We need a benchtop, air-driven function-test fixture for our controller boards. Our own automation team will build about ten a year, one per test station. The operator lays a board in and starts the test. Our tester takes over through its two 25-way leads and one 9-way D-sub lead. The bench allows 400 mm wide, 550 deep and 500 high. One person moves the fixture, so keep it under 13 kg, and whatever they lift it by must take 300 N.

The board weighs up to 1 kg, is 1.6 mm thick and has a body 213 wide by 188.5 long. A tongue 110 wide runs 54.5 further back, centred 31 right of the middle. On top of it are 24 pads, 1.2 across, staggered at 2.54 pitch along a line 26 behind the body. There are four 3.0 tooling holes: two in the body, 170 apart, and two in the pad line, 78 apart. Parts underneath stand up to 6 mm tall. Later variants are 200 to 230 wide, some with pins up to 10 mm tall where the pads are. Allow for 34 N of total contact force, but keep board strain under 0.05%. A 100 N sideways knock mustn't shift whatever locates the board.

Closing should take under a second, never with a hand underneath, and it must obey the station's emergency stop. You get air at up to 7 bar and 100 to 240 V mains; stay within 50 W. It's a static-safe area, so include a wrist-strap point and somewhere non-metallic in front to set things down. Opened for service, it must stay open by itself, even with 150 N leaned on what props it. Aim for a mid-priced build: sound, not fancy. We have a sheet-metal and machine shop, no money for moulds or press tools, and one fitter.

---

**What the board dictates**

The pads are on top, so the contacts come down from above. Twenty-four probes at 0.8 N push with 24 × 0.8 = 19 N, and the head must be good for 34 N. Pads 1.2 mm across leave 0.6 mm from middle to edge, so the tips have to follow the board's tooling holes and not its edges.

The board sits 20 mm over the deck. The nearest things under it, apart from its supports, are the front block and the eye of the board sensor. Both are 8 mm below, which clears the 6 mm parts.

**A portal astride the tongue**

One column behind the tongue would leave the sides open. If it were 45 mm deep like my uprights, it would start at the tongue's end, 335 mm from the front, and reach 380, past a 355 mm case. Two uprights 160 mm apart inside stand beside the 110 mm tongue and stay within the case.

The uprights are 10 mm aluminium, each dowelled to a foot and to the deck. The beam with the cylinder sits between them on two cheeks. Dowels in the cheeks run in keyways, so the whole frame can rise 10 mm for boards with tall pins. Two knobs clamp it, and a set screw in each upright stops it from rising. The stroke and its switches stay the same at every height.

**Thrust and guidance**

A 20 mm bore at 0.4 MPa gives 314 mm² × 0.4 = 126 N, 3.7 times the rated 34 N. A 12 mm bore gives 45 N, which leaves little for friction. The return stroke is reduced to 0.3 MPa, which gives 71 N, to be kinder to a finger.

At 7 bar the cylinder pushes with 314 × 0.7 = 220 N, while the portal's two knobs hold about 100 N at 0.3 N m. With the knobs alone, a head stopped by an obstacle could ride the frame up to its stop, and the switches might then read "down" over a trapped finger. So an M5 set screw runs down through each upright's top onto the knob's stud, at whatever height the frame is set. Each takes 110 N, and the M6 stud sees 110 × 5 / 10.7 = 51 MPa.

The rod can't guide the head, because it is free to turn. Two 8 mm shafts, 121 mm apart, do that through ball bushings. The probe row is 11 mm off the press axis, so the guides see 34 × 0.011 = 0.37 N m. The rod drives the carrier through a collar with 0.5 mm of side play, which keeps side load off the cylinder. The piston bottoms inside the cylinder, so only the probes' force reaches the guides.

**Getting 24 tips onto 24 pads**

Two 2.9 mm pilots on the head pass through the tongue's tooling holes into sockets on the deck. They are in the sockets before a probe touches, also with the frame raised 10 mm. Pilot in hole 0.05, pad to hole 0.05, block 0.05 and probe 0.08 add up to 0.23 mm.

The sockets' tops carry the tongue in line with the probes. With them alone, the rated 34 N would bend it with 17 × 21.3 = 362 N mm. Over the tongue's 54.5 mm depth that is 15.6 MPa, or 0.06 to 0.07% strain. So a fifth support post stands midway between the sockets, which leaves 17 × 39 / 4 = 166 N mm at most, 7.1 MPa or 0.03%. At the probes' own 19 N it is 9.6 × 39 / 4 = 94 N mm, or 0.02%. The post stands 2 mm behind the row, because in an empty nest the middle probes come down 2.8 mm past its top. The probes are pressed in by 4.4 of their 6.3 mm.

Head plate and probe blocks are phenolic laminate, which insulates the contacts. Four 53 mm spacers leave room for the receptacles and their wires.

**The nest**

Two 2.8 mm pins enter the body's tooling holes. Posts, entry blocks, edge rests and the claws' ledges carry the board's weight. Claws and fences guide it to within 0.5 mm a side before it meets the pins.

Fixed guides would suit one width only. These sit on rails that slide 10 mm out and 12.5 mm in. A 230 mm board needs 8.5 out and a 200 mm board 6.5 in. The end stop would meet the tongue at 9 in.

A 100 N knock at a socket's top bends its 5 mm spigot, bored 3, with 2000 N mm: 187 MPa, which suits 42CrMo4. Knocked at its tip, 4.6 mm above the shoulder, a 420 stainless pin sees 460 / 2.16 = 213 MPa at its 2.8 mm neck.

**A case that opens like a lid**

Tray and case part at a seam 64 mm over the bench. Lifting out a screwed deck would mean handling the whole press, so the case hinges at the rear. About 7 kg acting some 150 mm from the hinge is 10 N m. Two 70 N gas stays at 44 mm give 6 N m and rather more when compressed, so the front edge lifts with 12 N or less. I don't balance it fully: the weight passes over the hinge at an estimated 53 degrees, and stronger stays would then throw the case open.

At 70 degrees it stands on two 12 mm posts, which also guard the rear fittings. With 150 N across a tip, 103 mm out, the bored root sees 97 MPa.

The handle pulls on a 1.2 mm front wall. A channel behind it runs from side wall to side wall and works at about 80 MPa under 300 N.

**How the pieces are made**

Ten a year rules out moulds. The case is laser-cut, bent DC01 steel with pressed-in nuts, welded and then painted. Panel and deck holes are oversize where their nuts lie in different welded sheets. The tray is riveted 5052 aluminium.

The deck is milled from 8 mm 6061 with its datum holes in one set-up. The head plate is milled from 10 mm laminate in the same way. Claws and rests are milled acetal, the front block's top is milled from a static-dissipative grade of it, and posts and pins are turned. Cylinder, shafts, bushings, probes, valves, stays and all electrics but the relay board are bought.

**Starting, stopping and wiring**

Both blue buttons must be pressed together. A safety relay watches them, the emergency stop's two loops and two "down" switches, and it alone feeds the valve. The valve returns by spring, and a pilot check valve holds the raised head if air is lost.

Mains wiring sits under a screwed steel cover in the tray. Tray, chassis and case each have an earth wire. The probe wires hang in a 195 mm loop behind the left upright, where the raised head needs 170. They end in a keyed plug under the deck, so the head can be changed without soldering. Air tubes run behind the right upright.

**Assembly and service**

The fitter builds the tray and chassis, then fits out the welded case, hinges it on and adds the stays before the deck closes the top. Nest and guides go onto the deck on the bench, and the front block's top is screwed to its aluminium base there. Each upright is dowelled down alone, then the finished press slides down the keyways. The beam's screws are tightened last, with the pilots in their sockets, so the head lines up with the nest.

**Check against the brief**

- Size: met without the guard. 326 wide, 473 deep with the handle folded, 432 high with the frame raised.
- Mass under 13 kg: met by estimate without the guard, 11 kg, which leaves 2 kg for it.
- Handle, 300 N: met by calculation for the channel; the bought handle, its screws, the welds and the latches that carry the tray are to be tested.
- Tips on 1.2 mm pads: met, 0.23 mm off at worst.
- Board strain: met by estimate, 0.02% at 19 N and 0.03% at 34 N across the tongue. Close round the middle post it is higher, so it is to be gauged there.
- Widths, tall pins and 6 mm parts underneath: met.
- 100 N knock: met at pins and sockets. A raised pilot sees 100 × 26 / 2.39 = 1090 MPa at its collar, so its steel and its hold in the laminate are still to be worked out.
- Closing time: 50 mm at 80 mm/s is 0.63 s; to be set and timed.
- Emergency stop: provided for; the safety circuit is to be tested.
- The operator's own hands: missed by the buttons alone. The nearer one is about 270 mm from the head, and ISO 13855 asks for 250 mm plus 1600 mm/s × stopping time. That leaves 20 / 1600 = 0.013 s, too short for relay and valve, so the guard named next must keep these hands out too.
- Other people's hands: missed, as the two buttons don't guard them. The press must get a clear guard with an interlocked front flap; its size, its mass, the stays' balance with it and the relay's inputs are to be worked out.
- Air at 7 bar: met by calculation for the cylinder's barrel; the ratings of the other bought air parts are to be confirmed. Behind a switch groove the barrel's wall is 4.7 mm and sees 0.7 × 10 / 4.7 = 1.5 MPa.
- Mains and 50 W: met. The supply takes 100 to 240 V, and 0.35 A for the controls with the 1 A that I allow the board draws 1.35 × 24 = 32 W from it, or 38 W from the mains at 85% efficiency.
- Staying open with 150 N: met for the post; the whole case is to be tested.
- Tester sockets and strap point: met.
- Static-safe nest: missed. Claws, rests, entry blocks, end stop and push fingers are plain acetal, which can charge the board; they must change to the dissipative grade. The push fingers sit in insulating laminate, so they need a path to earth as well.
- Non-metallic set-down: met for small things, not for a whole board. Strips on an aluminium plate would show steel screw heads, and parts 6 mm tall would reach the metal between them, 4 mm down. So the front block's top is one unbroken plate of static-dissipative acetal, 112 by 126.5 mm and 10 mm thick. It is screwed from below and reaches over the fascia, and the metal beside it lies 10 mm lower. A whole board shouldn't be left on it. Even with its tongue between the front posts, the left entry block stops its 188.5 mm body 94.5 mm behind the plate's front edge, so half the body hangs over the front and heavy parts there can tip it off. If the buyer wants whole boards set down, which is still to be asked, the plate must grow. The plate is earthed through the bare aluminium under it and that part's screws into the case; its resistance to earth is to be measured.
- Mid-priced build: not costed; parts and shop hours are to be priced before release.

Weak spots, which stay open:

- The frame's set screws only stop it once they are turned down onto the studs again, so the fitter has to check both after each change of height. The guard must keep fingers safe even if that is forgotten.
- The raised pilots hang 30 mm over the seated board, so the tongue must go in first.
- Two support posts touch the board 42 mm behind its front edge, which must be bare there. So must the tongue's underside midway between its tooling holes, where the fifth post touches it, and its top under the four push fingers. The buyer has yet to confirm these places.
- Without the guard, the open case needs about 330 mm clear behind the hinge, or 345 with the frame raised, so the fixture has to be pulled forward for service. On a 550 mm bench its front feet would then hang over the edge and it could tip, so service needs a table at least 15 + 358 + 345 = 718 mm deep, and more if the guard stands higher than the cylinder. Whether the stations have one is a question for the buyer.

The guard and the static-safe nest parts aren't in the model below yet, and they hold up the release.

design.py (build123d, millimetres) builds the pieces and their assembly, and ends with product, the parts list, where each made piece names the folder of its shop programs. Its other words: bodies: what moves as one, the first standing still; joins: how the copies of a body hold; joints: a tree, each at 0 in the pose drawn; stops: copies that meet at the end of a range; loops: pins that close a linkage; cables: drawn only; order: each copy with the way it comes from, and how far; show: about six seconds of the product at work; carries: the load of its use; yearly: how many are made in a year; spec: the ratings, loads, sizes and flows of such a product; drives: what moves each axis; tools: tool points with their payload. Part 1 of 4:

FILE: design.py
"""Benchtop function-test fixture: an air cylinder lowers a head of spring probes onto a circuit board."""

from math import atan2, cos, degrees, dist, radians, sin, sqrt, tan

from build123d import *


# ---------------------------------------------------------------- standard sizes
PITCH = {2: 0.4, 3: 0.5, 4: 0.7, 5: 0.8, 6: 1.0}
CLEAR = {3: 3.4, 4: 4.5, 5: 5.5, 6: 6.6}
COUNTERBORE = {3: 6, 4: 8}
CLINCH_HOLE = {3: 4.2, 4: 5.4}
SINK = 2.24  # ISO 10642 head, in thread diameters
RIVET_HOLE = 3.1
LEAD_IN, GROOVE_TOOL_W = 0.3, 2
BARB_L, BARB_DEPTH = 2.5, 0.3
PIN_FIT, DOWEL_FIT = 0.016, 0.02  # interference of ground pins and of ISO 2338 dowels
WELDED_CLEAR = {3: 3.8, 4: 5}  # over nuts that lie in different sheets of the welded case
TOOTHED_T, LUG_T, LOCK_WASHER_T, STUD_HOLE = 0.6, 0.8, 1.2, 4
UP, DOWN, RIGHT, LEFT, BACK, FORE = (0, 0, 1), (0, 0, -1), (1, 0, 0), (-1, 0, 0), (0, 1, 0), (0, -1, 0)


def pair(x, y, middle=0):
    """Two points, left and right of a middle line."""
    return [(middle - x, y), (middle + x, y)]


# ---------------------------------------------------------------- tray
WIDTH, DEPTH = 320, 355
FOOT_D, FOOT_H, FOOT_WEB = 26, 12, 4
FOOT_X, FRONT_FOOT_Y = 130, 20
REAR_FOOT_Y = DEPTH - 14  # far back, for the open case
FEET = pair(FOOT_X, FRONT_FOOT_Y) + pair(FOOT_X, REAR_FOOT_Y)
TRAY_H, TRAY_T, TRAY_RIM = 52, 2, 1
TRAY_TAB, TAB_GAP = 18, 0.1
TRAY_X = WIDTH / 2 + TRAY_RIM
TRAY_RIVETS = [(y, z) for y in (14, DEPTH - 15) for z in (-34, -10)]
SEAM_Z = FOOT_H + TRAY_H  # heights on the walls of tray and case count from this seam

# ---------------------------------------------------------------- case
CASE_T, CASE_H, WALL_H, SLOPE = 1.2, 107, 78.5, 20
CASE_BEND = 2 * CASE_T  # outside radius
SIDE_FLANGE, SLOPE_FLANGE, TOP_FLANGE, LIP = 30, 12, 20, 16
LIP_X, REAR_FLANGE_W, CROSS_FLANGE_W, WEB_H = 146, 200, 108, 24
HINGE_FLANGE, WELD_GAP = 16, 0.2  # along the rear wall's lower edge, from side wall to side wall
BLOCK_X, BLOCK_W = 3.5, 144
BLOCK_EDGES = (BLOCK_X - BLOCK_W / 2, BLOCK_X + BLOCK_W / 2)
PANEL_T, PANEL_L = 1.5, 90
PANEL_LOW_SCREWS, PANEL_TOP_SCREWS = pair(87, 7), pair(87, 81)
PANEL_SIDE_SCREWS = pair(152.5, 45)
PANEL_SCREWS = PANEL_LOW_SCREWS + PANEL_TOP_SCREWS + PANEL_SIDE_SCREWS
BUTTONS = sorted(pair(133.5, 38) + pair(97, 38))  # blue, green, red, blue
BUTTON_HOLE, BUTTON_DEPTH, BUTTON_TRAVEL = 22.3, 42, 3  # IEC 60947-5-1 D22 hole
LEGEND_T = 1
GUARD_POSTS, GUARD_D, GUARD_CHAMFER, GUARD_THREAD = pair(153, 91), 12, 1.5, 14
CORNER_PLATE_W, CORNER_PLATE_H, CORNER_PLATE_T = 28, 22, 3
STRAP_POST = (-154, 37)
HANDLE_X, HANDLE_Z, HANDLE_OUT, HANDLE_REACH, HANDLE_D = 56.5, 39, 9.5, 20, 7
HANDLE_FIXINGS, HANDLE_BOSS = (-11, 11), 6
CHANNEL_W, CHANNEL_FLANGE = 38, 18
HANDLE_SCREWS = [p for z in HANDLE_FIXINGS for p in pair(HANDLE_X, HANDLE_Z + z)]
LATCH_X = 114.5
LEVER_PIVOT, LOOP_PIVOT, LOOP_BAR = (-5.5, -4.5), (-4.7, -12.5), (-3, 5.5)
LATCH_FIXINGS, KEEPER_FIXINGS, LATCH_T = [(0, -9.5), (0, -16)], pair(4.5, 10), 1.2
LATCH_RIVETS = [(side * LATCH_X + x, z) for side in (-1, 1) for x, z in LATCH_FIXINGS]
KEEPER_RIVETS = [(side * LATCH_X + x, z) for side in (-1, 1) for x, z in KEEPER_FIXINGS]

# ---------------------------------------------------------------- service hinge and gas stays
HINGE_X, HINGE_T, HINGE_OUT, HINGE_PITCH, OPENING = 100, 1.5, 3.3, 12, 70
HINGE_Y = DEPTH + HINGE_OUT
GUARD_EDGE_Z = GUARD_POSTS[0][1] - GUARD_D / 2 + GUARD_CHAMFER
GUARD_L = round(HINGE_OUT + (SEAM_Z + GUARD_EDGE_Z * cos(radians(OPENING))) / sin(radians(OPENING)), 1)  # the open case stands on these posts
CASE_HINGE_SCREWS = pair(HINGE_PITCH, HINGE_PITCH, -HINGE_X) + pair(HINGE_PITCH, HINGE_PITCH, HINGE_X)
TRAY_HINGE_SCREWS = [(x, -z) for x, z in CASE_HINGE_SCREWS]
STAY_PIVOT, STAY_PIN = (319, -23), (220, 69)  # 135 apart with the case shut, 185.5 with it open
STAY_L, STAY_STROKE, STAY_ROD_D, STAY_TUBE_D = 185.5, 60, 6, 15  # gas spring of the 6/15 series
STAY_EYE_D, STAY_EYE_T, STAY_EYE_L, STAY_HOLE, STAY_PLAY = 12, 3, 16, 6.1, 0.4
STAY_TUBE_L, STAY_GLAND_L, STAY_PISTON_D, STAY_PISTON_L = 90, 14, 13, 4
STAY_POST_D, STAY_POST_BORE, STAY_JOURNAL, STAY_STANDOFF = 16, 4.2, 6, 7
STAY_POST_L = STAY_STANDOFF + STAY_EYE_T + 2 * STAY_PLAY
STAY_SHUT = dist(STAY_PIVOT, STAY_PIN)
STAY_ANGLE = degrees(atan2(STAY_PIN[1] - STAY_PIVOT[1], STAY_PIN[0] - STAY_PIVOT[0]))

# ---------------------------------------------------------------- the board that the nest is made for
# It reaches from y = 92 to its shoulder at the end stop. A tongue 110 wide, centred on the press, runs on between
# the uprights to y = 335 and carries the test pads. Four tooling holes lie over the locating pins and pilot sockets.
# It is laid in from above between the claws, slides on nothing, and is held down by the probes.
WORK_W, WORK_SHOULDER, WORK_T, TOOLING_HOLE = 213, 280.5, 1.6, 3
WORK_H, WORK_PLAY = 20, 0.5  # its underside over the deck; its gap to claws, edge rests and end stop

# ---------------------------------------------------------------- deck
DECK_Y, DECK_T, HEAD_SINK = 85, 8, 4.4
CASE_TOP = SEAM_Z + CASE_H
DECK_Z = CASE_TOP + DECK_T
DECK_SIDE_SCREWS = pair(138, 125) + pair(138, 288)
DECK_FRONT_SCREWS, DECK_REAR_SCREWS = pair(35, 95, BLOCK_X), pair(75, 346)
DECK_SCREWS = DECK_SIDE_SCREWS + DECK_FRONT_SCREWS + DECK_REAR_SCREWS
DECK_EARTH = (-136, 312)
SPARE_HOLES = pair(65, 125) + pair(74, 218) + [(64, 294)]
PLUG_AT, PLUG_D, PLUG_HOLE = (144, 103), 19, 12
PLUG_FIT, PLUG_L = 0.1, 7
POST_D, POST_SPIGOT, POST_SPIGOT_L, TOOLING_PIN_D = 7, 5, 7, TOOLING_HOLE - 0.2
SUPPORT_POSTS, LOCATING_PINS = pair(65, 99) + pair(85, 134), pair(85, 225)
PIN_ROOT_R, SUPPORT_THREAD, SUPPORT_RELIEF_D, TOMMY_D, TOMMY_Z = 0.5, 7.5, 3.8, 2, 13
PIN_TIP = [(TOOLING_PIN_D / 2, WORK_H - 0.6), (TOOLING_PIN_D / 2, WORK_H + 2), (0.6, WORK_H + 4)]
LOOM_AT, LOOM_HOLE = (-96, 301), 16  # the hole passes the loom's plug end first
LOOM_WIRE_D, LOOM_BUSH_BORE = 1.1, 6  # the 24 wires pack to 6.2, so the bush squeezes them
TUBE_AT, CABLE_HOLE, CABLE_BUSH_BORE = (118, 347), 12, 10
COUPLINGS = [(-60, 314), (-55, 236)]  # in-line plugs of head and window unit, under the deck
LOOM_PLUG_SIZE, LOOM_SOCKET_SIZE, LOOM_PLUG_IN = (26, 8, 5), (28, 14, 7), 5  # 2 x 12 ways at 2 mm pitch

# ---------------------------------------------------------------- side guides
GUIDE_X, GUIDE_TRAVEL = 110, 10
GUIDE_SLOTS = {190: (88, 151), 256: (94, 140)}  # y: inner and outer end
RAIL_W, RAIL_T, RAIL_FRONT, RAIL_REAR = 18, 5, 156, 290
GUIDE_INWARD = GUIDE_X - RAIL_W / 2 - LOCATING_PINS[1][0] - POST_D / 2
NUT_BAR_W, NUT_BAR_T, NUT_BAR_L = 20, 4, 82
NUT_BAR_Y = sum(GUIDE_SLOTS) / 2
CLAW_T, END_STOP_T, PROFILE_R = 14, 8, 2.2
FRONT_CLAW_Y, REST_Y, REAR_CLAW_Y, END_STOP_Y = 178, 222, 270, WORK_SHOULDER + WORK_PLAY + END_STOP_T / 2
GUIDE_FIXINGS, GUIDE_THREAD = pair(4.5, 0), 8
RAIL_FIXINGS = [(x, y - NUT_BAR_Y) for y in (FRONT_CLAW_Y, REST_Y, REAR_CLAW_Y, END_STOP_Y) for x, _ in GUIDE_FIXINGS]
RAIL_CLAMPS = [(0, y - NUT_BAR_Y) for y in GUIDE_SLOTS]
LEDGE, FENCE = WORK_H - RAIL_T, WORK_W / 2 + WORK_PLAY - GUIDE_X
FRONT_CLAW = [(-8, 0), (9, 0), (9, 7), (14, 19), (7, 34), (-1, 34), (FENCE, 32), (FENCE, 30), (2, 25), (2, LEDGE), (-11, LEDGE), (-11, 10), (-8, 4)]
REAR_CLAW = [(-8, 0), (9, 0), (9, 5), (14, 16), (6, 44), (-1, 44), (FENCE, 41), (FENCE, 34), (2, 28), (2, LEDGE), (-11, LEDGE), (-11, 10), (-8, 4)]
END_STOP = [(-9, 0), (8, 0), (8, 13), (-5, 13), (-8, 24), (-15, 24), (-15, 19), (-9, 5)]
REST_L = 26
FENCE_H, FENCE_CHAMFER = 7, 2  # the edge rests' fences lead the board onto the locating pins
ENTRY_BLOCKS, ENTRY_W, ENTRY_L, ENTRY_FIXING, ENTRY_WEB = pair(GUIDE_X, 107), 19, 26, 6, 14
ENTRY_CHAMFER, ENTRY_DOWEL_DEPTH = 2, 7
ENTRY_SCREWS = [(x, y - ENTRY_FIXING) for x, y in ENTRY_BLOCKS]
ENTRY_DOWELS = [(x, y + ENTRY_FIXING) for x, y in ENTRY_BLOCKS]
SENSOR_AT, SENSOR_SIZE, SENSOR_FIXINGS, SENSOR_WEB = (24, 169 - NUT_BAR_Y), (24, 14, 10), pair(6, 0), 5.5
SENSOR_SCREWS = [(SENSOR_AT[0] + x, SENSOR_AT[1]) for x, _ in SENSOR_FIXINGS]
SENSOR_EYE = (FENCE - 9 - SENSOR_AT[0], -3)  # 9 inside the fence, it looks up at the board from 8 below
SENSOR_LEAD_AT, SENSOR_LEAD_NOTCH = (144, min(GUIDE_SLOTS)), 16

# ---------------------------------------------------------------- front block
NOSE_T, NOSE_FRONT = 10, 1.5
NOSE_SCREW_X, NOSE_SCREW_Y = 64, 27
NOSE_SCREWS = [p for side in (-1, 1) for p in pair(NOSE_SCREW_X, DECK_Y / 2 + side * NOSE_SCREW_Y)]
FASCIA_W, FASCIA_T, FASCIA_Z, FASCIA_SCREWS, FASCIA_THREAD = 115, 2, 2.5, pair(46, 6.5), 8
TOP_W, TOP_T, TOP_FRONT, TOP_REAR = 112, 10, NOSE_FRONT - FASCIA_T, 126  # it reaches over the fascia
TOP_SCREWS, TOP_THREAD = pair(36, 14) + pair(36, 72), 6.5

# ---------------------------------------------------------------- window unit, about the window's middle
WINDOW_AT, WINDOW_W, WINDOW_L, WINDOW_R = (31, 192), 63, 94, 3.5
BRACKET_T, BRACKET_DROP, BRACKET_FLANGE = 2, 15, 14
BRACKET_SCREWS = pair(18, -60) + pair(18, 60)
UNIT_W, UNIT_L, UNIT_T = 61, 92, 10
UNIT_SCREWS = pair(24, -26) + pair(24, 19)
WINDOW_BAR_Y, WINDOW_BAR_W, WINDOW_BAR_H, WINDOW_BAR_WEB, WINDOW_BAR_FIXINGS = -39.5, 13, 14, 10, pair(15, 0)
PLUG_BLOCK_AT, PLUG_BLOCK_SIZE, PLUG_BLOCK_FIXINGS = (-6, -15), (18, 20), [(-16.5, 0), (0, 17)]
WINDOW_DSUB_AT = (0, 34)
BUSH_AT, WINDOW_BUSH_D, WINDOW_BUSH_H, WINDOW_BUSH_WEB = (18, -12), 16, 11, 5
DSUB = {9: 25.0, 15: 33.3, 25: 47.0}  # IEC 60807-3 fixing centres
DSUB_SHELL, DSUB_CUT, DSUB_HOLE = (-5.7, 10.7), (-4.5, 11.4), 3.2  # rear shell and panel cut-out: length from the centres, height

# ---------------------------------------------------------------- portal, about the press axis
PORTAL_X, PORTAL_Y = 31, 317.5
PORTAL_W, PORTAL_D, PORTAL_H = 180, 45, 163
UPRIGHT_T, CHEEK_T, CHEEK_H, BEAM_T = 10, 8, 43, 7
SPAN = PORTAL_W - 2 * UPRIGHT_T
CHEEK_PLAY, BEAM_GAP = 0.04, 0.4  # to each upright
UPRIGHT_X, CHEEK_X = (SPAN + UPRIGHT_T) / 2, (SPAN - CHEEK_T) / 2 - CHEEK_PLAY
SHOE_W, SHOE_T, SHOE_HEEL = 34, 6, 7
SHOE_SCREWS = [(17, -12), (17, 12)]
UPRIGHT_SCREWS, UPRIGHT_DOWELS = [(0, -15), (0, 15)], [(0, -5), (0, 5)]
UPRIGHT_THREAD, UPRIGHT_DOWEL_DEPTH, CHEEK_THREAD = 12, 10, 11
UPRIGHT_H = PORTAL_H - SHOE_T
BEAM_TOP = DECK_Z + PORTAL_H
KNOB_DROP, KNOB_D, KNOB_L, KNOB_NECK_D, KNOB_NECK_L = 30.5, 15, 10.5, 9, 16
HEIGHT_SCREW_L, HEIGHT_SCREW_TURN = 30, 14 * 360  # its tip stops the knob's stud; 14 turns free the whole setting
# The frame's height sets the probes' squeeze: at the bottom for pads on the board, up to 10 higher for pins and terminals.
KEY_Y, KEY_DROPS, KEYWAY_W, KEYWAY_DEPTH, SETTING = 7, (12, 44), 4.04, 4.5, 10  # each cheek's dowels run in a keyway
KEYS = [(KEY_Y, -drop) for drop in KEY_DROPS]
KEYWAY_END = KEY_DROPS[1] - (KEYWAY_W - 4) / 2
UPRIGHT_HOLE = (-9.5, -120)
BUMPER_DROP, BUMPER_L, BUMPER_STUD, BUMPER_THREAD, BUFFER_STUD = 24, 60, 8, 9.5, 6
CHEEK_FIXINGS = [(0, -14), (0, 14)]
BEAM_SCREWS = [p for _, y in CHEEK_FIXINGS for p in pair(CHEEK_X, y)]
SHAFTS, SHAFT_D, SHAFT_L, SHAFT_SEAT = pair(60.5, 0), 8, 76, 3
CYLINDER_W, CYLINDER_L, BORE, ROD_D, STROKE = 36, 79.5, 20, 10, 50
CYLINDER_SCREWS, CYLINDER_PILOT = pair(12.75, -12.75) + pair(12.75, 12.75), 13  # compact cylinder, 25.5 square
CYLINDER_SINK, ROD_THREAD, SPRING_WASHER_T = 7, 7, 1.6
GROOVE_X, GROOVE_IN = 6.5, 2.6  # 4 mm round switch grooves
PORTS, REED_SCREW = (9, 73.5), 8
REED_SWITCHES = [(GROOVE_X, 14), (-GROOVE_X, 14), (GROOVE_X, 66)]  # two close 2 before the stroke's lower end, one at the top
PISTON_Z, PISTON_L = 11, 10  # the piston bottoms, so the guides bear only the probes' force

# ---------------------------------------------------------------- head, drawn at the stroke's lower end
CARRIER_W, CARRIER_T = 142, 7
BUSHING_D, BUSHING_L, BUSHING_FLANGE, BUSHING_WEB, BUSHING_FIXINGS = 15, 17, 5, 2, [(0, -12), (0, 12)]
BUSHING_FLANGE_D, BUSHING_FLATS = 32, 21
BUSHING_SCREWS = [(x, y) for x, _ in SHAFTS for _, y in BUSHING_FIXINGS]
FLOAT_HOLE, FLOAT_D, FLOAT_FLANGE_D, FLOAT_FLANGE_T, FLOAT_PLAY, ROD_SPACER_L = 9, 8, 14, 3.5, 0.2, 8.5
SPACERS, SPACER_D, SPACER_L = pair(47, -15) + pair(42, 15), 8, 53
SPACER_SPIGOT, SPACER_SPIGOT_L, SPACER_SEAT, SPACER_THREAD = 6, 2, 3, 9
HEAD_W, HEAD_D, HEAD_T, HEAD_H = 104, 42, 10, 30
HEAD_SEAM_W, HEAD_SEAM_DEPTH = 1.2, 0.5
HEAD_Z = DECK_Z + HEAD_H
CARRIER_Z = HEAD_Z + HEAD_T + SPACER_L
ROD_END = CARRIER_Z + CARRIER_T + ROD_SPACER_L
PROBE_BLOCK_W, PROBE_BLOCK_D, PROBE_BLOCK_T, PROBE_BLOCK_X, PROBE_BLOCK_Y = 42, 20, 10, 21.5, -5
PROBE_BLOCK_SCREWS, PROBE_BLOCK_DOWELS = pair(15, 4.5), pair(6, 4.5)
GRID, RECEPTACLE_D, RECEPTACLE_L, PROBE_D, PROBE_OUT, PROBE_SQUEEZE = 2.54, 1.7, 36, 1.36, 8.4, 4.4  # 100 mil probes
RECEPTACLE_BODY_D, RECEPTACLE_COLLAR_D, RECEPTACLE_FIT = 1.67, 1.9, 0.015
PROBE_ROW_Y = -11  # in line with the pilot sockets, which carry the board
PROBE_HOLES = [((k - 7) * GRID, PROBE_ROW_Y - PROBE_BLOCK_Y + (k % 2 - 0.5) * GRID) for k in range(12)]
PROBES = sorted((side * (PROBE_BLOCK_X + x), PROBE_BLOCK_Y + y) for side in (-1, 1) for x, y in PROBE_HOLES)
PROBE_WINDOW = (68, 6)
RECEPTACLE_Z = DECK_Z + WORK_H + WORK_T - PROBE_SQUEEZE + PROBE_OUT
FINGERS, FINGER_D, FINGER_SPIGOT, FINGER_SPIGOT_L, FINGER_FIT, FINGER_GAP = pair(45, -2) + pair(21, 10), 6, 4, 9, 0.06, 0.2
# The head's two pilots pass through the board into sockets on the deck before a probe touches, at any setting.
# Pilot in hole 0.05, pad to hole 0.05, block 0.05 and probe 0.08 add up to 0.23 from the pad's middle.
PILOTS = pair(39, PROBE_ROW_Y)
PILOT_D, PILOT_L, PILOT_NOSE = TOOLING_HOLE - 0.1, 28, 3
PILOT_SHANK, PILOT_SHANK_L, PILOT_COLLAR_D, PILOT_COLLAR_T = 4, 8, 6, 2
TIE_AT, TIE_DROP, TIE_REACH, LOOM_D = SPACERS[2], 21, 9, 8.4

# ---------------------------------------------------------------- electrics and air
PILLAR_H, CHASSIS_T, CHASSIS_EDGE, CHASSIS_NOTCH = 15, 2, 10, (230, 51)
CHASSIS_Z = FOOT_H + TRAY_T + PILLAR_H + CHASSIS_T
SUPPLY_AT, SUPPLY_SIZE, SUPPLY_FIXINGS = (-43, 225), (82, 99, 30), [(0, -27.5), (0, 27.5)]
SUPPLY_SCREWS = [(SUPPLY_AT[0], SUPPLY_AT[1] + y) for _, y in SUPPLY_FIXINGS]
DIN_AT, DIN_L, DIN_FIXINGS = (-70, 125), 90, [(0, -38), (0, 38)]
DIN_W, DIN_H, DIN_T = 35, 7.5, 1  # IEC 60715 TH35-7.5
DIN_SCREWS = [(DIN_AT[0], DIN_AT[1] + y) for _, y in DIN_FIXINGS]
RELAY_W, RELAY_Y, BREAKER_W, TERMINAL_W = 22.5, -16.5, 12.5, 5.2
BREAKER_Y = RELAY_Y + (RELAY_W + BREAKER_W) / 2
TERMINALS = [(0, BREAKER_Y + BREAKER_W / 2 + (k + 0.5) * TERMINAL_W) for k in range(4)]
END_CLAMPS = [(0, RELAY_Y - (RELAY_W + TERMINAL_W) / 2), (0, TERMINALS[-1][1] + TERMINAL_W)]
TRAY_EARTHS = [(x, -30) for x in (-16, -32, -60, -74)]  # a stud each for inlet, supply, case and chassis
CHASSIS_EARTH, CASE_EARTHS = (-100, 280), [(-54, 90), (-68, 90)]
CHASSIS_CLIP, FLOOR_CLIP, REAR_CLIP = (15, 222), (-80, 322), (CASE_EARTHS[0][0], 60)
COVER_LEFT, COVER_RIGHT, COVER_FRONT, COVER_H, COVER_T = -48.5, 60.5, 277, 32, 1.2
COVER_LAP, COVER_FOOT, COVER_GAP, COVER_SCREWS = 20, 16, 1, pair(20, 267, 29)
BOARD_AT, BOARD_SIZE, BOARD_T, STANDOFF_H = (70, 125), (110, 80), 1.6, 10
BOARD_HOLES, BOARD_HOLE_D = [(x, y) for x in (-49, 0, 49) for y in (-34, 34)], 3.2
BOARD_SCREWS = [(BOARD_AT[0] + x, BOARD_AT[1] + y) for x, y in BOARD_HOLES]
HEADERS = {"J1": (-35, -33, 5), "J2": (-24.5, 33, 11), "J3": (-16, -33, 4), "J4": (25, 33, 9)}  # x, y, poles
HEADER_PIECES = {"J1": "Supply header", "J2": "Case header", "J3": "Relay header", "J4": "Tester header"}
HEADER_PITCH, HEADER_H = 2.5, 9.8  # JST XH
INLET_AT, INLET_CUT, INLET_FIXING = (26, -26), (47.5, 28), 28.5  # IEC 60320 C14 module
TESTER_DSUB_AT, STOP_SOCKET_AT = (77, -32), (106, -32)
TEST_DSUBS = [(-112, 74), (-112, 39)]
STRIP_AT, STRIP_FIXING, STRIP_WAYS = (-10, 26), 65, 24
REGULATOR_AT, REGULATOR_OUT, REGULATOR_FIXING, AIR_GROMMET_AT = (-30, 58), 22.5, 7, (22, 58)
TEE_W, TEE_L, TEE_PORT = 14, 19, 13
AIR_HOLE, GROMMET_BORE, COLLET_BITE = 15, 11, 0.03
VALVE_AT, VALVE_SIZE, VALVE_FIXING, WORK_PORT, EXHAUST_PORT = (118, 50), (55, 18, 27), 22, 8, 14
SIDE_CLIPS = [(120, 93), (280, 93)]  # over the stays' sweep
INLET_SCREWS = pair(INLET_FIXING, INLET_AT[1], INLET_AT[0])
TESTER_DSUB_SCREWS = pair(DSUB[9] / 2, TESTER_DSUB_AT[1], TESTER_DSUB_AT[0])
TEST_DSUB_SCREWS = [p for x, z in TEST_DSUBS for p in pair(DSUB[25] / 2, z, x)]
TERMINAL_STRIP_SCREWS = pair(STRIP_FIXING, STRIP_AT[1], STRIP_AT[0])
REGULATOR_SCREWS = pair(REGULATOR_FIXING, REGULATOR_AT[1], REGULATOR_AT[0])
VALVE_SCREWS = pair(VALVE_FIXING, VALVE_AT[1], VALVE_AT[0])


def about(middle, points):
    return [(middle[0] + x, middle[1] + y) for x, y in points]


def both_sides(offset, points):
    """A pattern at the offset to the right, and its mirror image on the left."""
    return [(side * (offset + x), y) for side in (-1, 1) for x, y in points]


DECK_SHOE_SCREWS = about((PORTAL_X, PORTAL_Y), both_sides(UPRIGHT_X, SHOE_SCREWS))
DECK_DOWELS = about((PORTAL_X, PORTAL_Y), both_sides(UPRIGHT_X, UPRIGHT_DOWELS))
DECK_SOCKETS = about((PORTAL_X, PORTAL_Y), PILOTS)
SUPPORT_POSTS += about((PORTAL_X, PORTAL_Y), [(0, PROBE_ROW_Y + 2)])  # midway between the sockets, clear of the middle probes in an empty nest
DECK_BRACKET_SCREWS = about(WINDOW_AT, BRACKET_SCREWS)
WINDOW_BAR_SCREWS = about((0, WINDOW_BAR_Y), WINDOW_BAR_FIXINGS)
PLUG_BLOCK_SCREWS = about(PLUG_BLOCK_AT, PLUG_BLOCK_FIXINGS)
WINDOW_DSUB_SCREWS = about(WINDOW_DSUB_AT, pair(DSUB[15] / 2, 0))
UNIT_THREADS = UNIT_SCREWS + WINDOW_BAR_SCREWS + PLUG_BLOCK_SCREWS + WINDOW_DSUB_SCREWS + [BUSH_AT]
HEAD_SCREWS = about((0, PROBE_BLOCK_Y), both_sides(PROBE_BLOCK_X, PROBE_BLOCK_SCREWS))
HEAD_DOWELS = about((0, PROBE_BLOCK_Y), both_sides(PROBE_BLOCK_X, PROBE_BLOCK_DOWELS))


# ================================================================ features
def level(z):
    return Plane.XY.offset(z)


def underside(z=0):
    """A face that looks down. Patterns on it are mirrored in y."""
    return Plane((0, 0, z), x_dir=RIGHT, z_dir=DOWN)


def slope_plane(x=0, y=0, z=0):
    """The underside of the button panels, from the top of the front wall."""
    return Plane((x, y, z + WALL_H), x_dir=RIGHT, z_dir=(0, -sin(radians(SLOPE)), cos(radians(SLOPE))))


def holes(plane, points, d, depth=None):
    with Locations(plane), Locations(*points):
        Hole(d / 2, depth)


def tapped(plane, points, d, depth):
    """Blind threads, drilled three pitches deeper."""
    holes(plane, points, d, depth)
    holes(plane, points, d - PITCH[d], depth + 3 * PITCH[d])


def countersunk(plane, points, d):
    with Locations(plane), Locations(*points):
        CounterSinkHole(CLEAR[d] / 2, SINK * d / 2, counter_sink_angle=90)


def counterbored(plane, points, d, depth, clear=CLEAR):
    with Locations(plane), Locations(*points):
        CounterBoreHole(clear[d] / 2, COUNTERBORE[d] / 2, depth)


def seats(plane, points, d, depth=None):
    """H7 holes with a lead-in."""
    with Locations(plane), Locations(*points):
        CounterSinkHole(d / 2, d / 2 + LEAD_IN, depth, counter_sink_angle=90)


def fold(middle, onward, inward, length, leg, t, angle=90):
    """A flange of inside radius t. Its bend starts at middle, on the sheet's inner face; leg is the flat beyond it."""
    with BuildSketch(Plane(middle, x_dir=onward, z_dir=Vector(onward).cross(Vector(inward)))) as section:
        with BuildLine():
            inner = CenterArc((0, t), t, -90, angle)
            outer = CenterArc((0, t), 2 * t, -90, angle)
            Polyline(inner @ 1, inner @ 1 + (inner % 1) * leg, outer @ 1 + (inner % 1) * leg, outer @ 1)
            Line(inner @ 0, outer @ 0)
        make_face()
    extrude(section.sketch, amount=length / 2, both=True)


def turned(*outline):
    """A round body about z, from its (radius, z) outline."""
    with BuildSketch(Plane.XZ) as section:
        Polygon(*outline, align=None)
    revolve(section.sketch, Axis.Z)


def block(xs, ys, zs, mode=Mode.ADD):
    with Locations(tuple(sum(span) / 2 for span in (xs, ys, zs))):
        Box(*(abs(b - a) for a, b in (xs, ys, zs)), mode=mode)


def boss(d, start, way, length, mode=Mode.ADD):
    with Locations(Plane(start, z_dir=way)):
        Cylinder(d / 2, length, align=(Align.CENTER, Align.CENTER, Align.MIN), mode=mode)


def hexagon(flats, z, height, mode=Mode.ADD):
    with BuildSketch(level(z)) as section:
        RegularPolygon(flats / 2, 6, major_radius=False)
    extrude(section.sketch, amount=height, mode=mode)


def across(size):
    return -size / 2, size / 2


def dsub_outline(poles, size):
    """The D of a D-sub, with flanks at 10 degrees."""
    (beyond, high), r, flank = size, 2.6, 80
    with BuildSketch(mode=Mode.PRIVATE) as outline:
        Trapezoid(DSUB[poles] + beyond + 2 * r * (1 / tan(radians(flank / 2)) - 1), high, flank)
        fillet(outline.vertices(), r)
    return outline.sketch


def dsub_cutout(points, poles, mode=Mode.SUBTRACT):
    outline = dsub_outline(poles, DSUB_CUT)
    with Locations(*points):
        add(outline, mode=mode)


# ================================================================ tray and case
def make_base_tray():
    """Origin on the seam, under the middle of the case's front wall."""
    t, bend = TRAY_T, 2 * TRAY_T
    front, floor = -TRAY_RIM, t - TRAY_H
    middle, flat_l, end_w = (front + DEPTH) / 2, DEPTH - front - 2 * bend, 2 * (TRAY_X - t - TAB_GAP - bend)
    tab_h = TRAY_H - 2 * bend
    with BuildPart() as tray:
        with BuildSketch(level(-TRAY_H)), Locations((0, middle)):
            Rectangle(2 * (TRAY_X - bend), flat_l)
        extrude(amount=t)
        for side in (-1, 1):
            fold((side * (TRAY_X - bend), middle, floor), (side, 0, 0), UP, flat_l, TRAY_H - bend, t)
            fold((0, middle + side * flat_l / 2, floor), (0, side, 0), UP, end_w, TRAY_H - bend, t)
            for hand in (-1, 1):
                fold((hand * end_w / 2, middle + side * (flat_l / 2 + t), -tab_h / 2), (hand, 0, 0), (0, -side, 0), tab_h, TRAY_TAB, t)
        rear = Plane.XZ.offset(-DEPTH)
        with BuildSketch(rear):
            with Locations(INLET_AT):
                RectangleRounded(*INLET_CUT, 1)
            dsub_cutout([TESTER_DSUB_AT], 9, Mode.ADD)
        extrude(amount=t, mode=Mode.SUBTRACT)
        holes(rear, INLET_SCREWS, CLEAR[3], t)
        holes(rear, TESTER_DSUB_SCREWS, DSUB_HOLE, t)
        holes(rear, [STOP_SOCKET_AT], 8.3, t)
        holes(rear, TRAY_EARTHS, STUD_HOLE, t)
        holes(rear, TRAY_HINGE_SCREWS, CLINCH_HOLE[4], t)
        holes(Plane.XZ.offset(TRAY_RIM), LATCH_RIVETS, RIVET_HOLE, t)
        holes(Plane.YZ, TRAY_RIVETS, RIVET_HOLE)
        holes(Plane.YZ, [STAY_PIVOT], CLEAR[4])
        holes(level(-TRAY_H), FEET, CLEAR[4], t)
        holes(level(-TRAY_H), SUPPLY_SCREWS, 8, t)  # for the key, when the supply is changed
    return tray.part


def make_chassis_plate():
    """Carries the electrics"""
    with BuildPart() as plate:
        with BuildSketch() as outline:
            with Locations((0, (FRONT_FOOT_Y + REAR_FOOT_Y) / 2)):
                Rectangle(2 * (FOOT_X + CHASSIS_EDGE), REAR_FOOT_Y - FRONT_FOOT_Y + 2 * CHASSIS_EDGE)
            with Locations((0, REAR_FOOT_Y + CHASSIS_EDGE)):
                Rectangle(*CHASSIS_NOTCH, align=(Align.CENTER, Align.MAX), mode=Mode.SUBTRACT)
            fillet(outline.vertices(), 4)
        extrude(amount=-CHASSIS_T)
        holes(Plane.XY, FEET, CLEAR[4])
        holes(Plane.XY, [CHASSIS_EARTH], STUD_HOLE)
        holes(Plane.XY, SUPPLY_SCREWS, CLEAR[3])
        holes(Plane.XY, DIN_SCREWS + COVER_SCREWS, CLINCH_HOLE[4])
        holes(Plane.XY, BOARD_SCREWS, CLINCH_HOLE[3])
    return plate.part


def make_mains_cover():
    """Screwed to the chassis (z = 0), it shuts in the inlet, the mains wires and the supply's mains terminals"""
    t, bend = COVER_T, 2 * COVER_T
    left, right, front, rear = COVER_LEFT + bend, COVER_RIGHT - bend, COVER_FRONT + bend, DEPTH - TRAY_T - COVER_GAP
    supply_x, notch_y, relief = SUPPLY_AT[0] + SUPPLY_SIZE[0] / 2, REAR_FOOT_Y + CHASSIS_EDGE - CHASSIS_NOTCH[1] + COVER_GAP, 2
    wall_x, wall_w = (supply_x + relief + right) / 2, right - supply_x - relief
    with BuildPart() as cover:
        with BuildSketch(level(COVER_H)):
            Polygon((left, front - COVER_LAP), (supply_x, front - COVER_LAP), (supply_x, front), (right, front), (right, rear), (left, rear), align=None)
            with Locations((supply_x + relief / 2, front)):
                SlotOverall(2 * relief, relief, rotation=90, mode=Mode.SUBTRACT)
        extrude(amount=-t)
        fold((wall_x, front, COVER_H - t), FORE, DOWN, wall_w, COVER_H - 2 * bend, t)
        fold((wall_x, COVER_FRONT, bend), DOWN, FORE, wall_w, COVER_FOOT, t)
        for x, side in ((left, -1), (right, 1)):
            fold((x, (front + rear) / 2, COVER_H - t), (side, 0, 0), DOWN, rear - front, COVER_H - bend, t)
            block((x + side * t, x + side * bend), (notch_y, rear), (0, COVER_GAP - CHASSIS_T - PILLAR_H))
        holes(level(t), COVER_SCREWS, CLEAR[4], t)
    return cover.part


def make_case_front():
    """The front wall, raised in the middle, with a lip under each button panel."""
    setback = CASE_BEND * tan(radians(90 - SLOPE) / 2)
    lip_z, relief = WALL_H - setback, 1.5
    lips = [(-LIP_X, BLOCK_EDGES[0] - relief), (BLOCK_EDGES[1] + relief, LIP_X)]
    with BuildPart() as front:
        with BuildSketch(Plane.XZ):
            Rectangle(WIDTH, WALL_H, align=(Align.CENTER, Align.MIN))
            with Locations((BLOCK_X, 0)):
                Rectangle(BLOCK_W, CASE_H + NOSE_T, align=(Align.CENTER, Align.MIN))
            with Locations((BLOCK_X, CASE_H + FASCIA_Z - 0.4)):
                Rectangle(FASCIA_W + 0.8, NOSE_T, align=(Align.CENTER, Align.MIN), mode=Mode.SUBTRACT)
            for a, b in lips:
                with Locations((a, lip_z)):
                    Rectangle(b - a, LIP, align=Align.MIN, mode=Mode.SUBTRACT)
                with Locations((a - relief / 2, WALL_H), (b + relief / 2, WALL_H)):
                    SlotOverall(2 * (setback + relief), relief, rotation=90, mode=Mode.SUBTRACT)
        extrude(amount=-CASE_T)
        for a, b in lips:
            fold(((a + b) / 2, CASE_T, lip_z), UP, BACK, b - a, LIP - setback, CASE_T, 90 - SLOPE)
        holes(slope_plane(), PANEL_LOW_SCREWS, CLINCH_HOLE[3], CASE_BEND)
        holes(Plane.XZ, HANDLE_SCREWS + [STRAP_POST], CLEAR[4])
        holes(Plane.XZ, KEEPER_RIVETS, RIVET_HOLE)
    return front.part


def make_case_side(hand):
    """The right (1) or left (-1) wall, with flanges under deck and panel; its outer face is x = 0."""
    slope, top, step = slope_plane(-WIDTH / 2), CASE_H - CASE_BEND, DECK_Y - 0.5
    edge_z = lambda y: WALL_H + y * tan(radians(SLOPE)) - CASE_BEND / cos(radians(SLOPE))
    flange_front, rear = DECK_Y + 1.5, DEPTH - CASE_T
    flange = Plane((-WIDTH / 2, 0, CASE_H))
    with BuildPart() as side:
        with BuildSketch(Plane.YZ):
            Polygon((CASE_T, 0), (rear, 0), (rear, top), (step, top), (step, edge_z(step)), (CASE_T, edge_z(CASE_T)), align=None)
        extrude(amount=-CASE_T)
        fold((-CASE_T, (flange_front + rear) / 2, top), UP, LEFT, rear - flange_front, SIDE_FLANGE - CASE_BEND, CASE_T)
        fold(slope.from_local_coords((WIDTH / 2 - CASE_T, PANEL_L / 2, -CASE_BEND)), slope.z_dir, LEFT, PANEL_L - 4, SLOPE_FLANGE - CASE_BEND, CASE_T)
        holes(flange, DECK_SIDE_SCREWS[1::2], CLINCH_HOLE[4], CASE_BEND)
        holes(slope, PANEL_SIDE_SCREWS[1:], CLINCH_HOLE[3], CASE_BEND)
        holes(Plane.YZ, [STAY_PIN], CLEAR[4])
        if hand > 0:
            with BuildSketch(flange), Locations((SENSOR_LEAD_AT[0] - SIDE_FLANGE / 2, SENSOR_LEAD_AT[1])):
                SlotCenterToCenter(SIDE_FLANGE, SENSOR_LEAD_NOTCH)
            extrude(amount=-CASE_T, mode=Mode.SUBTRACT)
        else:
            holes(flange, [(-DECK_EARTH[0], DECK_EARTH[1])], CLINCH_HOLE[4], CASE_BEND)
            mirror(about=Plane.YZ, mode=Mode.REPLACE)
    return side.part


def make_case_side_left():
    return make_case_side(-1)


def make_case_side_right():
    return make_case_side(1)


def make_case_rear():
    """Carries the air parts and the test connectors. Its lower flange leads the hinges' pull into the side walls"""
    top, relief = CASE_H - CASE_BEND, 1.5
    with BuildPart() as rear:
        with BuildSketch(Plane.XZ):
            with Locations((0, CASE_BEND)):
                Rectangle(WIDTH, CASE_H - CASE_BEND, align=(Align.CENTER, Align.MIN))
            with Locations((0, top)):
                Rectangle(REAR_FLANGE_W, TOP_FLANGE, align=(Align.CENTER, Align.MIN), mode=Mode.SUBTRACT)
            with Locations(*pair((REAR_FLANGE_W + relief) / 2, CASE_H)):
                SlotOverall(2 * (CASE_BEND + relief), relief, rotation=90, mode=Mode.SUBTRACT)
            dsub_cutout(TEST_DSUBS, 25)
        extrude(amount=CASE_T)
        fold((0, -CASE_T, top), UP, FORE, REAR_FLANGE_W, TOP_FLANGE - CASE_BEND, CASE_T)
        fold((0, -CASE_T, CASE_BEND), DOWN, FORE, WIDTH - 2 * (CASE_T + WELD_GAP), HINGE_FLANGE - CASE_BEND, CASE_T)
        holes(Plane((0, -DEPTH, CASE_H)), DECK_REAR_SCREWS, CLINCH_HOLE[4], CASE_BEND)
        holes(Plane.XZ, CASE_HINGE_SCREWS, CLINCH_HOLE[4])
        holes(Plane.XZ, GUARD_POSTS, CLEAR[6])
        holes(Plane.XZ, REGULATOR_SCREWS, CLEAR[4])
        holes(Plane.XZ, CASE_EARTHS, STUD_HOLE)
        holes(Plane.XZ, TEST_DSUB_SCREWS, DSUB_HOLE)
        holes(Plane.XZ, TERMINAL_STRIP_SCREWS + VALVE_SCREWS, CLEAR[3])
        holes(Plane.XZ, [AIR_GROMMET_AT], AIR_HOLE)
    return rear.part


def make_cross_member():
    """Ties the side walls under the deck's front edge; its rear face is y = 0"""
    setback = CASE_BEND * tan(radians(90 + SLOPE) / 2)
    top, lip_z = CASE_H - CASE_BEND, WALL_H + DECK_Y * tan(radians(SLOPE)) - setback
    lip_w = LIP_X - BLOCK_EDGES[1] - 2.5
    lips = pair(LIP_X - lip_w / 2, lip_z)
    with BuildPart() as member:
        with BuildSketch(Plane.XZ):
            with Locations((0, top)):
                Rectangle(WIDTH - 2 * CASE_T, WEB_H - CASE_BEND, align=(Align.CENTER, Align.MAX))
            with Locations(*lips):
                Rectangle(lip_w, LIP, align=(Align.CENTER, Align.MAX))
        extrude(amount=CASE_T)
        fold((BLOCK_X, 0, top), UP, BACK, CROSS_FLANGE_W, TOP_FLANGE - CASE_BEND, CASE_T)
        for x, z in lips:
            fold((x, -CASE_T, z), UP, FORE, lip_w, LIP - setback, CASE_T, 90 + SLOPE)
        holes(Plane((0, -DECK_Y, CASE_H)), DECK_FRONT_SCREWS, CLINCH_HOLE[4], CASE_BEND)
        holes(slope_plane(y=-DECK_Y), PANEL_TOP_SCREWS, CLINCH_HOLE[3], CASE_BEND)
    return member.part


def make_block_side():
    """A side wall of the front block; the origin is the middle of its top outer edge."""
    length = DECK_Y - 2 * CASE_T
    with BuildPart() as side:
        with BuildSketch(Plane.YZ), Locations((0, -CASE_BEND)):
            Rectangle(length, CASE_H - WALL_H + 2, align=(Align.CENTER, Align.MAX))
        extrude(amount=-CASE_T)
        fold((-CASE_T, 0, -CASE_BEND), UP, LEFT, length, LIP - CASE_BEND, CASE_T)
        holes(Plane.XY, [(NOSE_SCREW_X - BLOCK_W / 2, y) for y in (-NOSE_SCREW_Y, NOSE_SCREW_Y)], CLINCH_HOLE[4])
    return side.part


def make_handle_channel():
    """Spot welded behind the front wall, it leads the handle's pull into the side walls"""
    length, web = WIDTH - 2 * CASE_T, CHANNEL_W - 2 * CASE_BEND
    with BuildPart() as channel:
        with BuildSketch(Plane.XZ), Locations((0, HANDLE_Z)):
            Rectangle(length, web)
        extrude(amount=-CASE_T)
        for side in (-1, 1):
            fold((0, CASE_T, HANDLE_Z + side * web / 2), (0, 0, side), BACK, length, CHANNEL_FLANGE - CASE_BEND, CASE_T)
        holes(Plane.XZ, HANDLE_SCREWS + [STRAP_POST], CLEAR[4])
    return channel.part


def make_corner_plate():
    """Backs a guard post in the case's corner; its origin is on the post's axis"""
    reach = WIDTH / 2 - CASE_T - GUARD_POSTS[1][0]
    with BuildPart() as plate:
        with BuildSketch(), Locations((reach, 0)):
            RectangleRounded(CORNER_PLATE_W, CORNER_PLATE_H, 2, align=(Align.MAX, Align.CENTER))
        extrude(amount=CORNER_PLATE_T)
        Hole(CLEAR[6] / 2)
    return plate.part


def make_button_panel(hand):
    inner = BLOCK_EDGES[hand > 0] + hand * 0.4
    with BuildPart() as panel:
        with BuildSketch(), Locations(((inner + hand * WIDTH / 2) / 2, PANEL_L / 2)):
            RectangleRounded(WIDTH / 2 - abs(inner), PANEL_L, 1)
        extrude(amount=PANEL_T)
        holes(Plane.XY, [p for p in BUTTONS if p[0] * hand > 0], BUTTON_HOLE)
        holes(Plane.XY, [p for p in PANEL_SCREWS if p[0] * hand > 0], WELDED_CLEAR[3])
    return panel.part


def make_button_panel_left():
    return make_button_panel(-1)


def make_button_panel_right():
    return make_button_panel(1)


def make_legend_plate():
    ring_d, tab_w, tab_l = 28, 20, 25
    with BuildPart() as plate:
        with BuildSketch():
            Circle(ring_d / 2)
            RectangleRounded(tab_w, tab_l, 1, align=(Align.CENTER, Align.MIN))
        extrude(amount=LEGEND_T)
        Hole(BUTTON_HOLE / 2)
    return plate.part


def make_guard_post():
    """Guards the rear fittings, and props the open case on the bench."""
    r = GUARD_D / 2
    with BuildPart() as post:
        turned((0, 0), (r - LEAD_IN, 0), (r, LEAD_IN), (r, GUARD_L - GUARD_CHAMFER), (r - GUARD_CHAMFER, GUARD_L), (0, GUARD_L))
        tapped(underside(), [(0, 0)], 6, GUARD_THREAD)
    return post.part


def make_stay_post():
    bore, body, r = STAY_POST_BORE / 2, STAY_POST_D / 2, STAY_JOURNAL / 2
    with BuildPart() as post:
        turned((bore, 0), (body, 0), (body, STAY_STANDOFF), (r, STAY_STANDOFF), (r, STAY_POST_L - LEAD_IN), (r - LEAD_IN, STAY_POST_L), (bore, STAY_POST_L))
    return post.part


# ================================================================ deck and what stands on it
def make_deck():
    """Its top is z = 0; x and y are those of the case."""
    with BuildPart() as deck:
        with BuildSketch():
            with Locations((0, (DECK_Y + DEPTH) / 2)):
                RectangleRounded(WIDTH, DEPTH - DECK_Y, 1)
            with Locations(WINDOW_AT):
                RectangleRounded(WINDOW_W, WINDOW_L, WINDOW_R, mode=Mode.SUBTRACT)
            for y, (inner, outer) in GUIDE_SLOTS.items():
                with Locations(*pair((inner + outer) / 2, y)):
                    SlotCenterToCenter(outer - inner, CLEAR[4], mode=Mode.SUBTRACT)
        extrude(amount=-DECK_T)
        counterbored(Plane.XY, DECK_SCREWS, 4, HEAD_SINK, WELDED_CLEAR)
        holes(Plane.XY, [DECK_EARTH], CLEAR[4])
        holes(Plane.XY, DECK_BRACKET_SCREWS, 3)
        holes(Plane.XY, DECK_SHOE_SCREWS + ENTRY_SCREWS, 4)
        holes(Plane.XY, SUPPORT_POSTS, 5)
        seats(Plane.XY, DECK_DOWELS, 4)
        seats(Plane.XY, ENTRY_DOWELS, 4 - DOWEL_FIT)
        seats(Plane.XY, LOCATING_PINS + DECK_SOCKETS + SPARE_HOLES, POST_SPIGOT)
        seats(Plane.XY, [PLUG_AT], PLUG_HOLE)
        seats(Plane.XY, [TUBE_AT], CABLE_HOLE)
        seats(Plane.XY, [LOOM_AT], LOOM_HOLE)
    return deck.part


def spigot(d, length):
    """The outline of a pressed spigot under z = 0."""
    r = d / 2
    return (0, -length), (r - 0.4, -length), (r, 1 - length), (r, 0)


def barbed_spigot(d, length):
    """A plastic spigot, on which a groove leaves a ring that bites."""
    r, root, barb = d / 2, d / 2 - BARB_DEPTH, BARB_L - length
    top = barb + GROOVE_TOOL_W
    return *spigot(d, length)[:3], (r, barb), (root, barb), (root, top), (r, top), (r, 0)


def threaded_end(d, relief_d, length, z=0):
    """The outline of a thread and its relief, under a shoulder at z."""
    r, root, end = d / 2, relief_d / 2, z - length
    return (0, end), (root, end), (r, end + r - root), (r, z - GROOVE_TOOL_W), (root, z - GROOVE_TOOL_W), (root, z)


def make_support_post():
    r = POST_D / 2
    with BuildPart() as post:
        turned(*threaded_end(5, SUPPORT_RELIEF_D, SUPPORT_THREAD), (r, 0), (r, WORK_H - 1), (r - 1, WORK_H), (0, WORK_H))
        holes(Plane.YZ, [(0, TOMMY_Z)], TOMMY_D)
    return post.part


def make_locating_pin():
    """Its tip enters a 3.0 tooling hole of the board."""
    r, shoulder = POST_D / 2, PIN_TIP[0][1]
    with BuildPart() as pin:
        turned(*spigot(POST_SPIGOT + PIN_FIT, POST_SPIGOT_L), (r, 0), (r, shoulder), *PIN_TIP, (0, PIN_TIP[-1][1]))
        fillet(pin.edges().filter_by_position(Axis.Z, shoulder - 0.01, shoulder + 0.01).sort_by(SortBy.LENGTH)[0], PIN_ROOT_R)
    return pin.part


def make_pilot_socket():
    """The board lies on its top. Its bore takes a pilot of the head, and lets dirt fall through"""
    r = POST_D / 2
    with BuildPart() as socket:
        turned(*spigot(POST_SPIGOT + DOWEL_FIT, POST_SPIGOT_L), (r, 0), (r, WORK_H - LEAD_IN), (r - LEAD_IN, WORK_H), (0, WORK_H))
        seats(level(WORK_H), [(0, 0)], TOOLING_HOLE)
    return socket.part


def make_blanking_plug():
    r = PLUG_D / 2
    with BuildPart() as plug:
        turned(*barbed_spigot(PLUG_HOLE + PLUG_FIT, PLUG_L), (r, 0), (r, 1), (r - 0.5, 1.5), (0, 1.5))
    return plug.part


def make_entry_block():
    with BuildPart() as entry:
        with BuildSketch():
            RectangleRounded(ENTRY_W, ENTRY_L, 2)
        extrude(amount=WORK_H)
        chamfer(entry.edges().group_by(Axis.Z)[-1], ENTRY_CHAMFER)
        counterbored(level(WORK_H), [(0, -ENTRY_FIXING)], 4, WORK_H - ENTRY_WEB)
        seats(underside(), [(0, -ENTRY_FIXING)], 4, ENTRY_DOWEL_DEPTH)  # dowel behind the screw
    return entry.part


def make_guide_rail(with_sensor):
    """Its origin is midway between the two clamp screws."""
    with BuildPart() as rail:
        with BuildSketch() as outline:
            with Locations((0, (RAIL_FRONT + RAIL_REAR) / 2 - NUT_BAR_Y)):
                Rectangle(RAIL_W, RAIL_REAR - RAIL_FRONT)
            if with_sensor:
                with Locations((0, SENSOR_AT[1])):
                    Rectangle(SENSOR_AT[0] + SENSOR_SIZE[0] / 2, SENSOR_SIZE[1], align=(Align.MIN, Align.CENTER))
            fillet(outline.vertices(), 2.8)
        extrude(amount=RAIL_T)
        holes(Plane.XY, RAIL_CLAMPS, CLEAR[4])
        countersunk(underside(), [(x, -y) for x, y in (RAIL_FIXINGS if with_sensor else RAIL_FIXINGS[:-2])], 3)
        if with_sensor:
            holes(Plane.XY, SENSOR_SCREWS, 3)
    return rail.part


def make_guide_rail_left():
    return make_guide_rail(False)


def make_guide_rail_right():
    return make_guide_rail(True)

def make_nut_bar():
    with BuildPart() as bar:
        with BuildSketch():
            RectangleRounded(NUT_BAR_W, NUT_BAR_L, 2)
        extrude(amount=NUT_BAR_T)
        holes(Plane.XY, RAIL_CLAMPS, 4)
    return bar.part


def make_guide(profile, thickness):
    """A profiled block that two M3 screws hold on a guide rail."""
    corners = [Vector(p) for p in profile]
    hollow = [b for a, b, c in zip(corners[-1:] + corners, corners, corners[1:] + corners[:1]) if (b - a).cross(c - b).Z < 0]
    with BuildPart() as guide:
        with BuildSketch(Plane.XZ) as outline:
            Polygon(*profile, align=None)
            fillet([v for v in outline.vertices() if Vector(v) in hollow], PROFILE_R)
        extrude(amount=thickness / 2, both=True)
        tapped(underside(), GUIDE_FIXINGS, 3, GUIDE_THREAD)
    return guide.part


def make_front_claw():
    return make_guide(FRONT_CLAW, CLAW_T)


def make_rear_claw():
    return make_guide(REAR_CLAW, CLAW_T)


def make_end_stop():
    return make_guide(END_STOP, END_STOP_T)


def make_edge_rest():
    with BuildPart() as rest:
        with BuildSketch():
            RectangleRounded(RAIL_W, REST_L, 2.5)
        extrude(amount=LEDGE + FENCE_H)
        block((-RAIL_W / 2, FENCE), across(REST_L), (LEDGE, LEDGE + FENCE_H), Mode.SUBTRACT)
        chamfer(rest.edges().group_by(Axis.Z)[-1], FENCE_CHAMFER)
        tapped(underside(), GUIDE_FIXINGS, 3, GUIDE_THREAD)
    return rest.part


# ================================================================ front block
def make_nose_plate():
    with BuildPart() as plate:
        with BuildSketch(), Locations((0, NOSE_FRONT)):
            Rectangle(BLOCK_W, DECK_Y - 0.3 - NOSE_FRONT, align=(Align.CENTER, Align.MIN))
        extrude(amount=NOSE_T)
        counterbored(level(NOSE_T), NOSE_SCREWS, 4, HEAD_SINK, WELDED_CLEAR)
        holes(Plane.XY, TOP_SCREWS, CLEAR[4])
        tapped(Plane.XZ.offset(-NOSE_FRONT), FASCIA_SCREWS, 3, FASCIA_THREAD)
    return plate.part


def make_top_plate():
    """Boards are set down on it, so it is unbroken on top and screwed from below"""
    with BuildPart() as plate:
        with BuildSketch(), Locations((0, TOP_FRONT)):
            Rectangle(TOP_W, TOP_REAR - TOP_FRONT, align=(Align.CENTER, Align.MIN))
        extrude(amount=TOP_T)
        tapped(underside(), [(x, -y) for x, y in TOP_SCREWS], 4, TOP_THREAD)
    return plate.part


def make_fascia():
    """Its origin is level with the nose plate's underside."""
    with BuildPart() as fascia:
        with BuildSketch(), Locations((0, FASCIA_Z)):
            RectangleRounded(FASCIA_W, NOSE_T - FASCIA_Z - 0.5, 1, align=(Align.CENTER, Align.MIN))
        extrude(amount=FASCIA_T)
        holes(Plane.XY, FASCIA_SCREWS, CLEAR[3])
    return fascia.part


# ================================================================ window unit
def connector_cutouts():
    with Locations(PLUG_BLOCK_AT):
        RectangleRounded(PLUG_BLOCK_SIZE[0] + 2, PLUG_BLOCK_SIZE[1] + 2, 2.2, mode=Mode.SUBTRACT)
    dsub_cutout([WINDOW_DSUB_AT], 15)


def make_window_bracket():
    """A hat section under the deck's window; its floor's top is z = 0"""
    t = BRACKET_T
    with BuildPart() as bracket:
        with BuildSketch():
            Rectangle(UNIT_W, WINDOW_L)
            connector_cutouts()
        extrude(amount=-t)
        for end in (-1, 1):
            fold((0, end * WINDOW_L / 2, 0), (0, end, 0), UP, UNIT_W, BRACKET_DROP - 3 * t, t)
            fold((0, end * (WINDOW_L / 2 + 2 * t), BRACKET_DROP - 2 * t), UP, (0, end, 0), UNIT_W, BRACKET_FLANGE, t)
        holes(Plane.XY, UNIT_SCREWS + BRACKET_SCREWS, CLEAR[3])
    return bracket.part


def make_window_block():
    with BuildPart() as unit:
        with BuildSketch():
            RectangleRounded(UNIT_W, UNIT_L, WINDOW_R)
            connector_cutouts()
        extrude(amount=UNIT_T)
        holes(Plane.XY, UNIT_THREADS, 3)
    return unit.part


def make_window_bar():
    with BuildPart() as bar:
        with BuildSketch():
            RectangleRounded(UNIT_W, WINDOW_BAR_W, WINDOW_R)
        extrude(amount=WINDOW_BAR_H)
        counterbored(level(WINDOW_BAR_H), WINDOW_BAR_FIXINGS, 3, WINDOW_BAR_H - WINDOW_BAR_WEB)
    return bar.part


def make_window_bush():
    r, h = WINDOW_BUSH_D / 2, WINDOW_BUSH_H
    with BuildPart() as bush:
        turned((0, 0), (r, 0), (r, h - 1.5), (r - 1.5, h), (0, h))
        counterbored(level(h), [(0, 0)], 3, h - WINDOW_BUSH_WEB)
    return bush.part


# ================================================================ portal
def make_portal_shoe():
    """Its origin is under the middle of the upright."""
    with BuildPart() as shoe:
        with BuildSketch(), Locations((SHOE_W / 2 - SHOE_HEEL, 0)):
            RectangleRounded(SHOE_W, PORTAL_D, 1)
        extrude(amount=SHOE_T)
        holes(Plane.XY, SHOE_SCREWS, CLEAR[4])
        countersunk(underside(), UPRIGHT_SCREWS, 5)
        seats(underside(), UPRIGHT_DOWELS, 4)
    return shoe.part
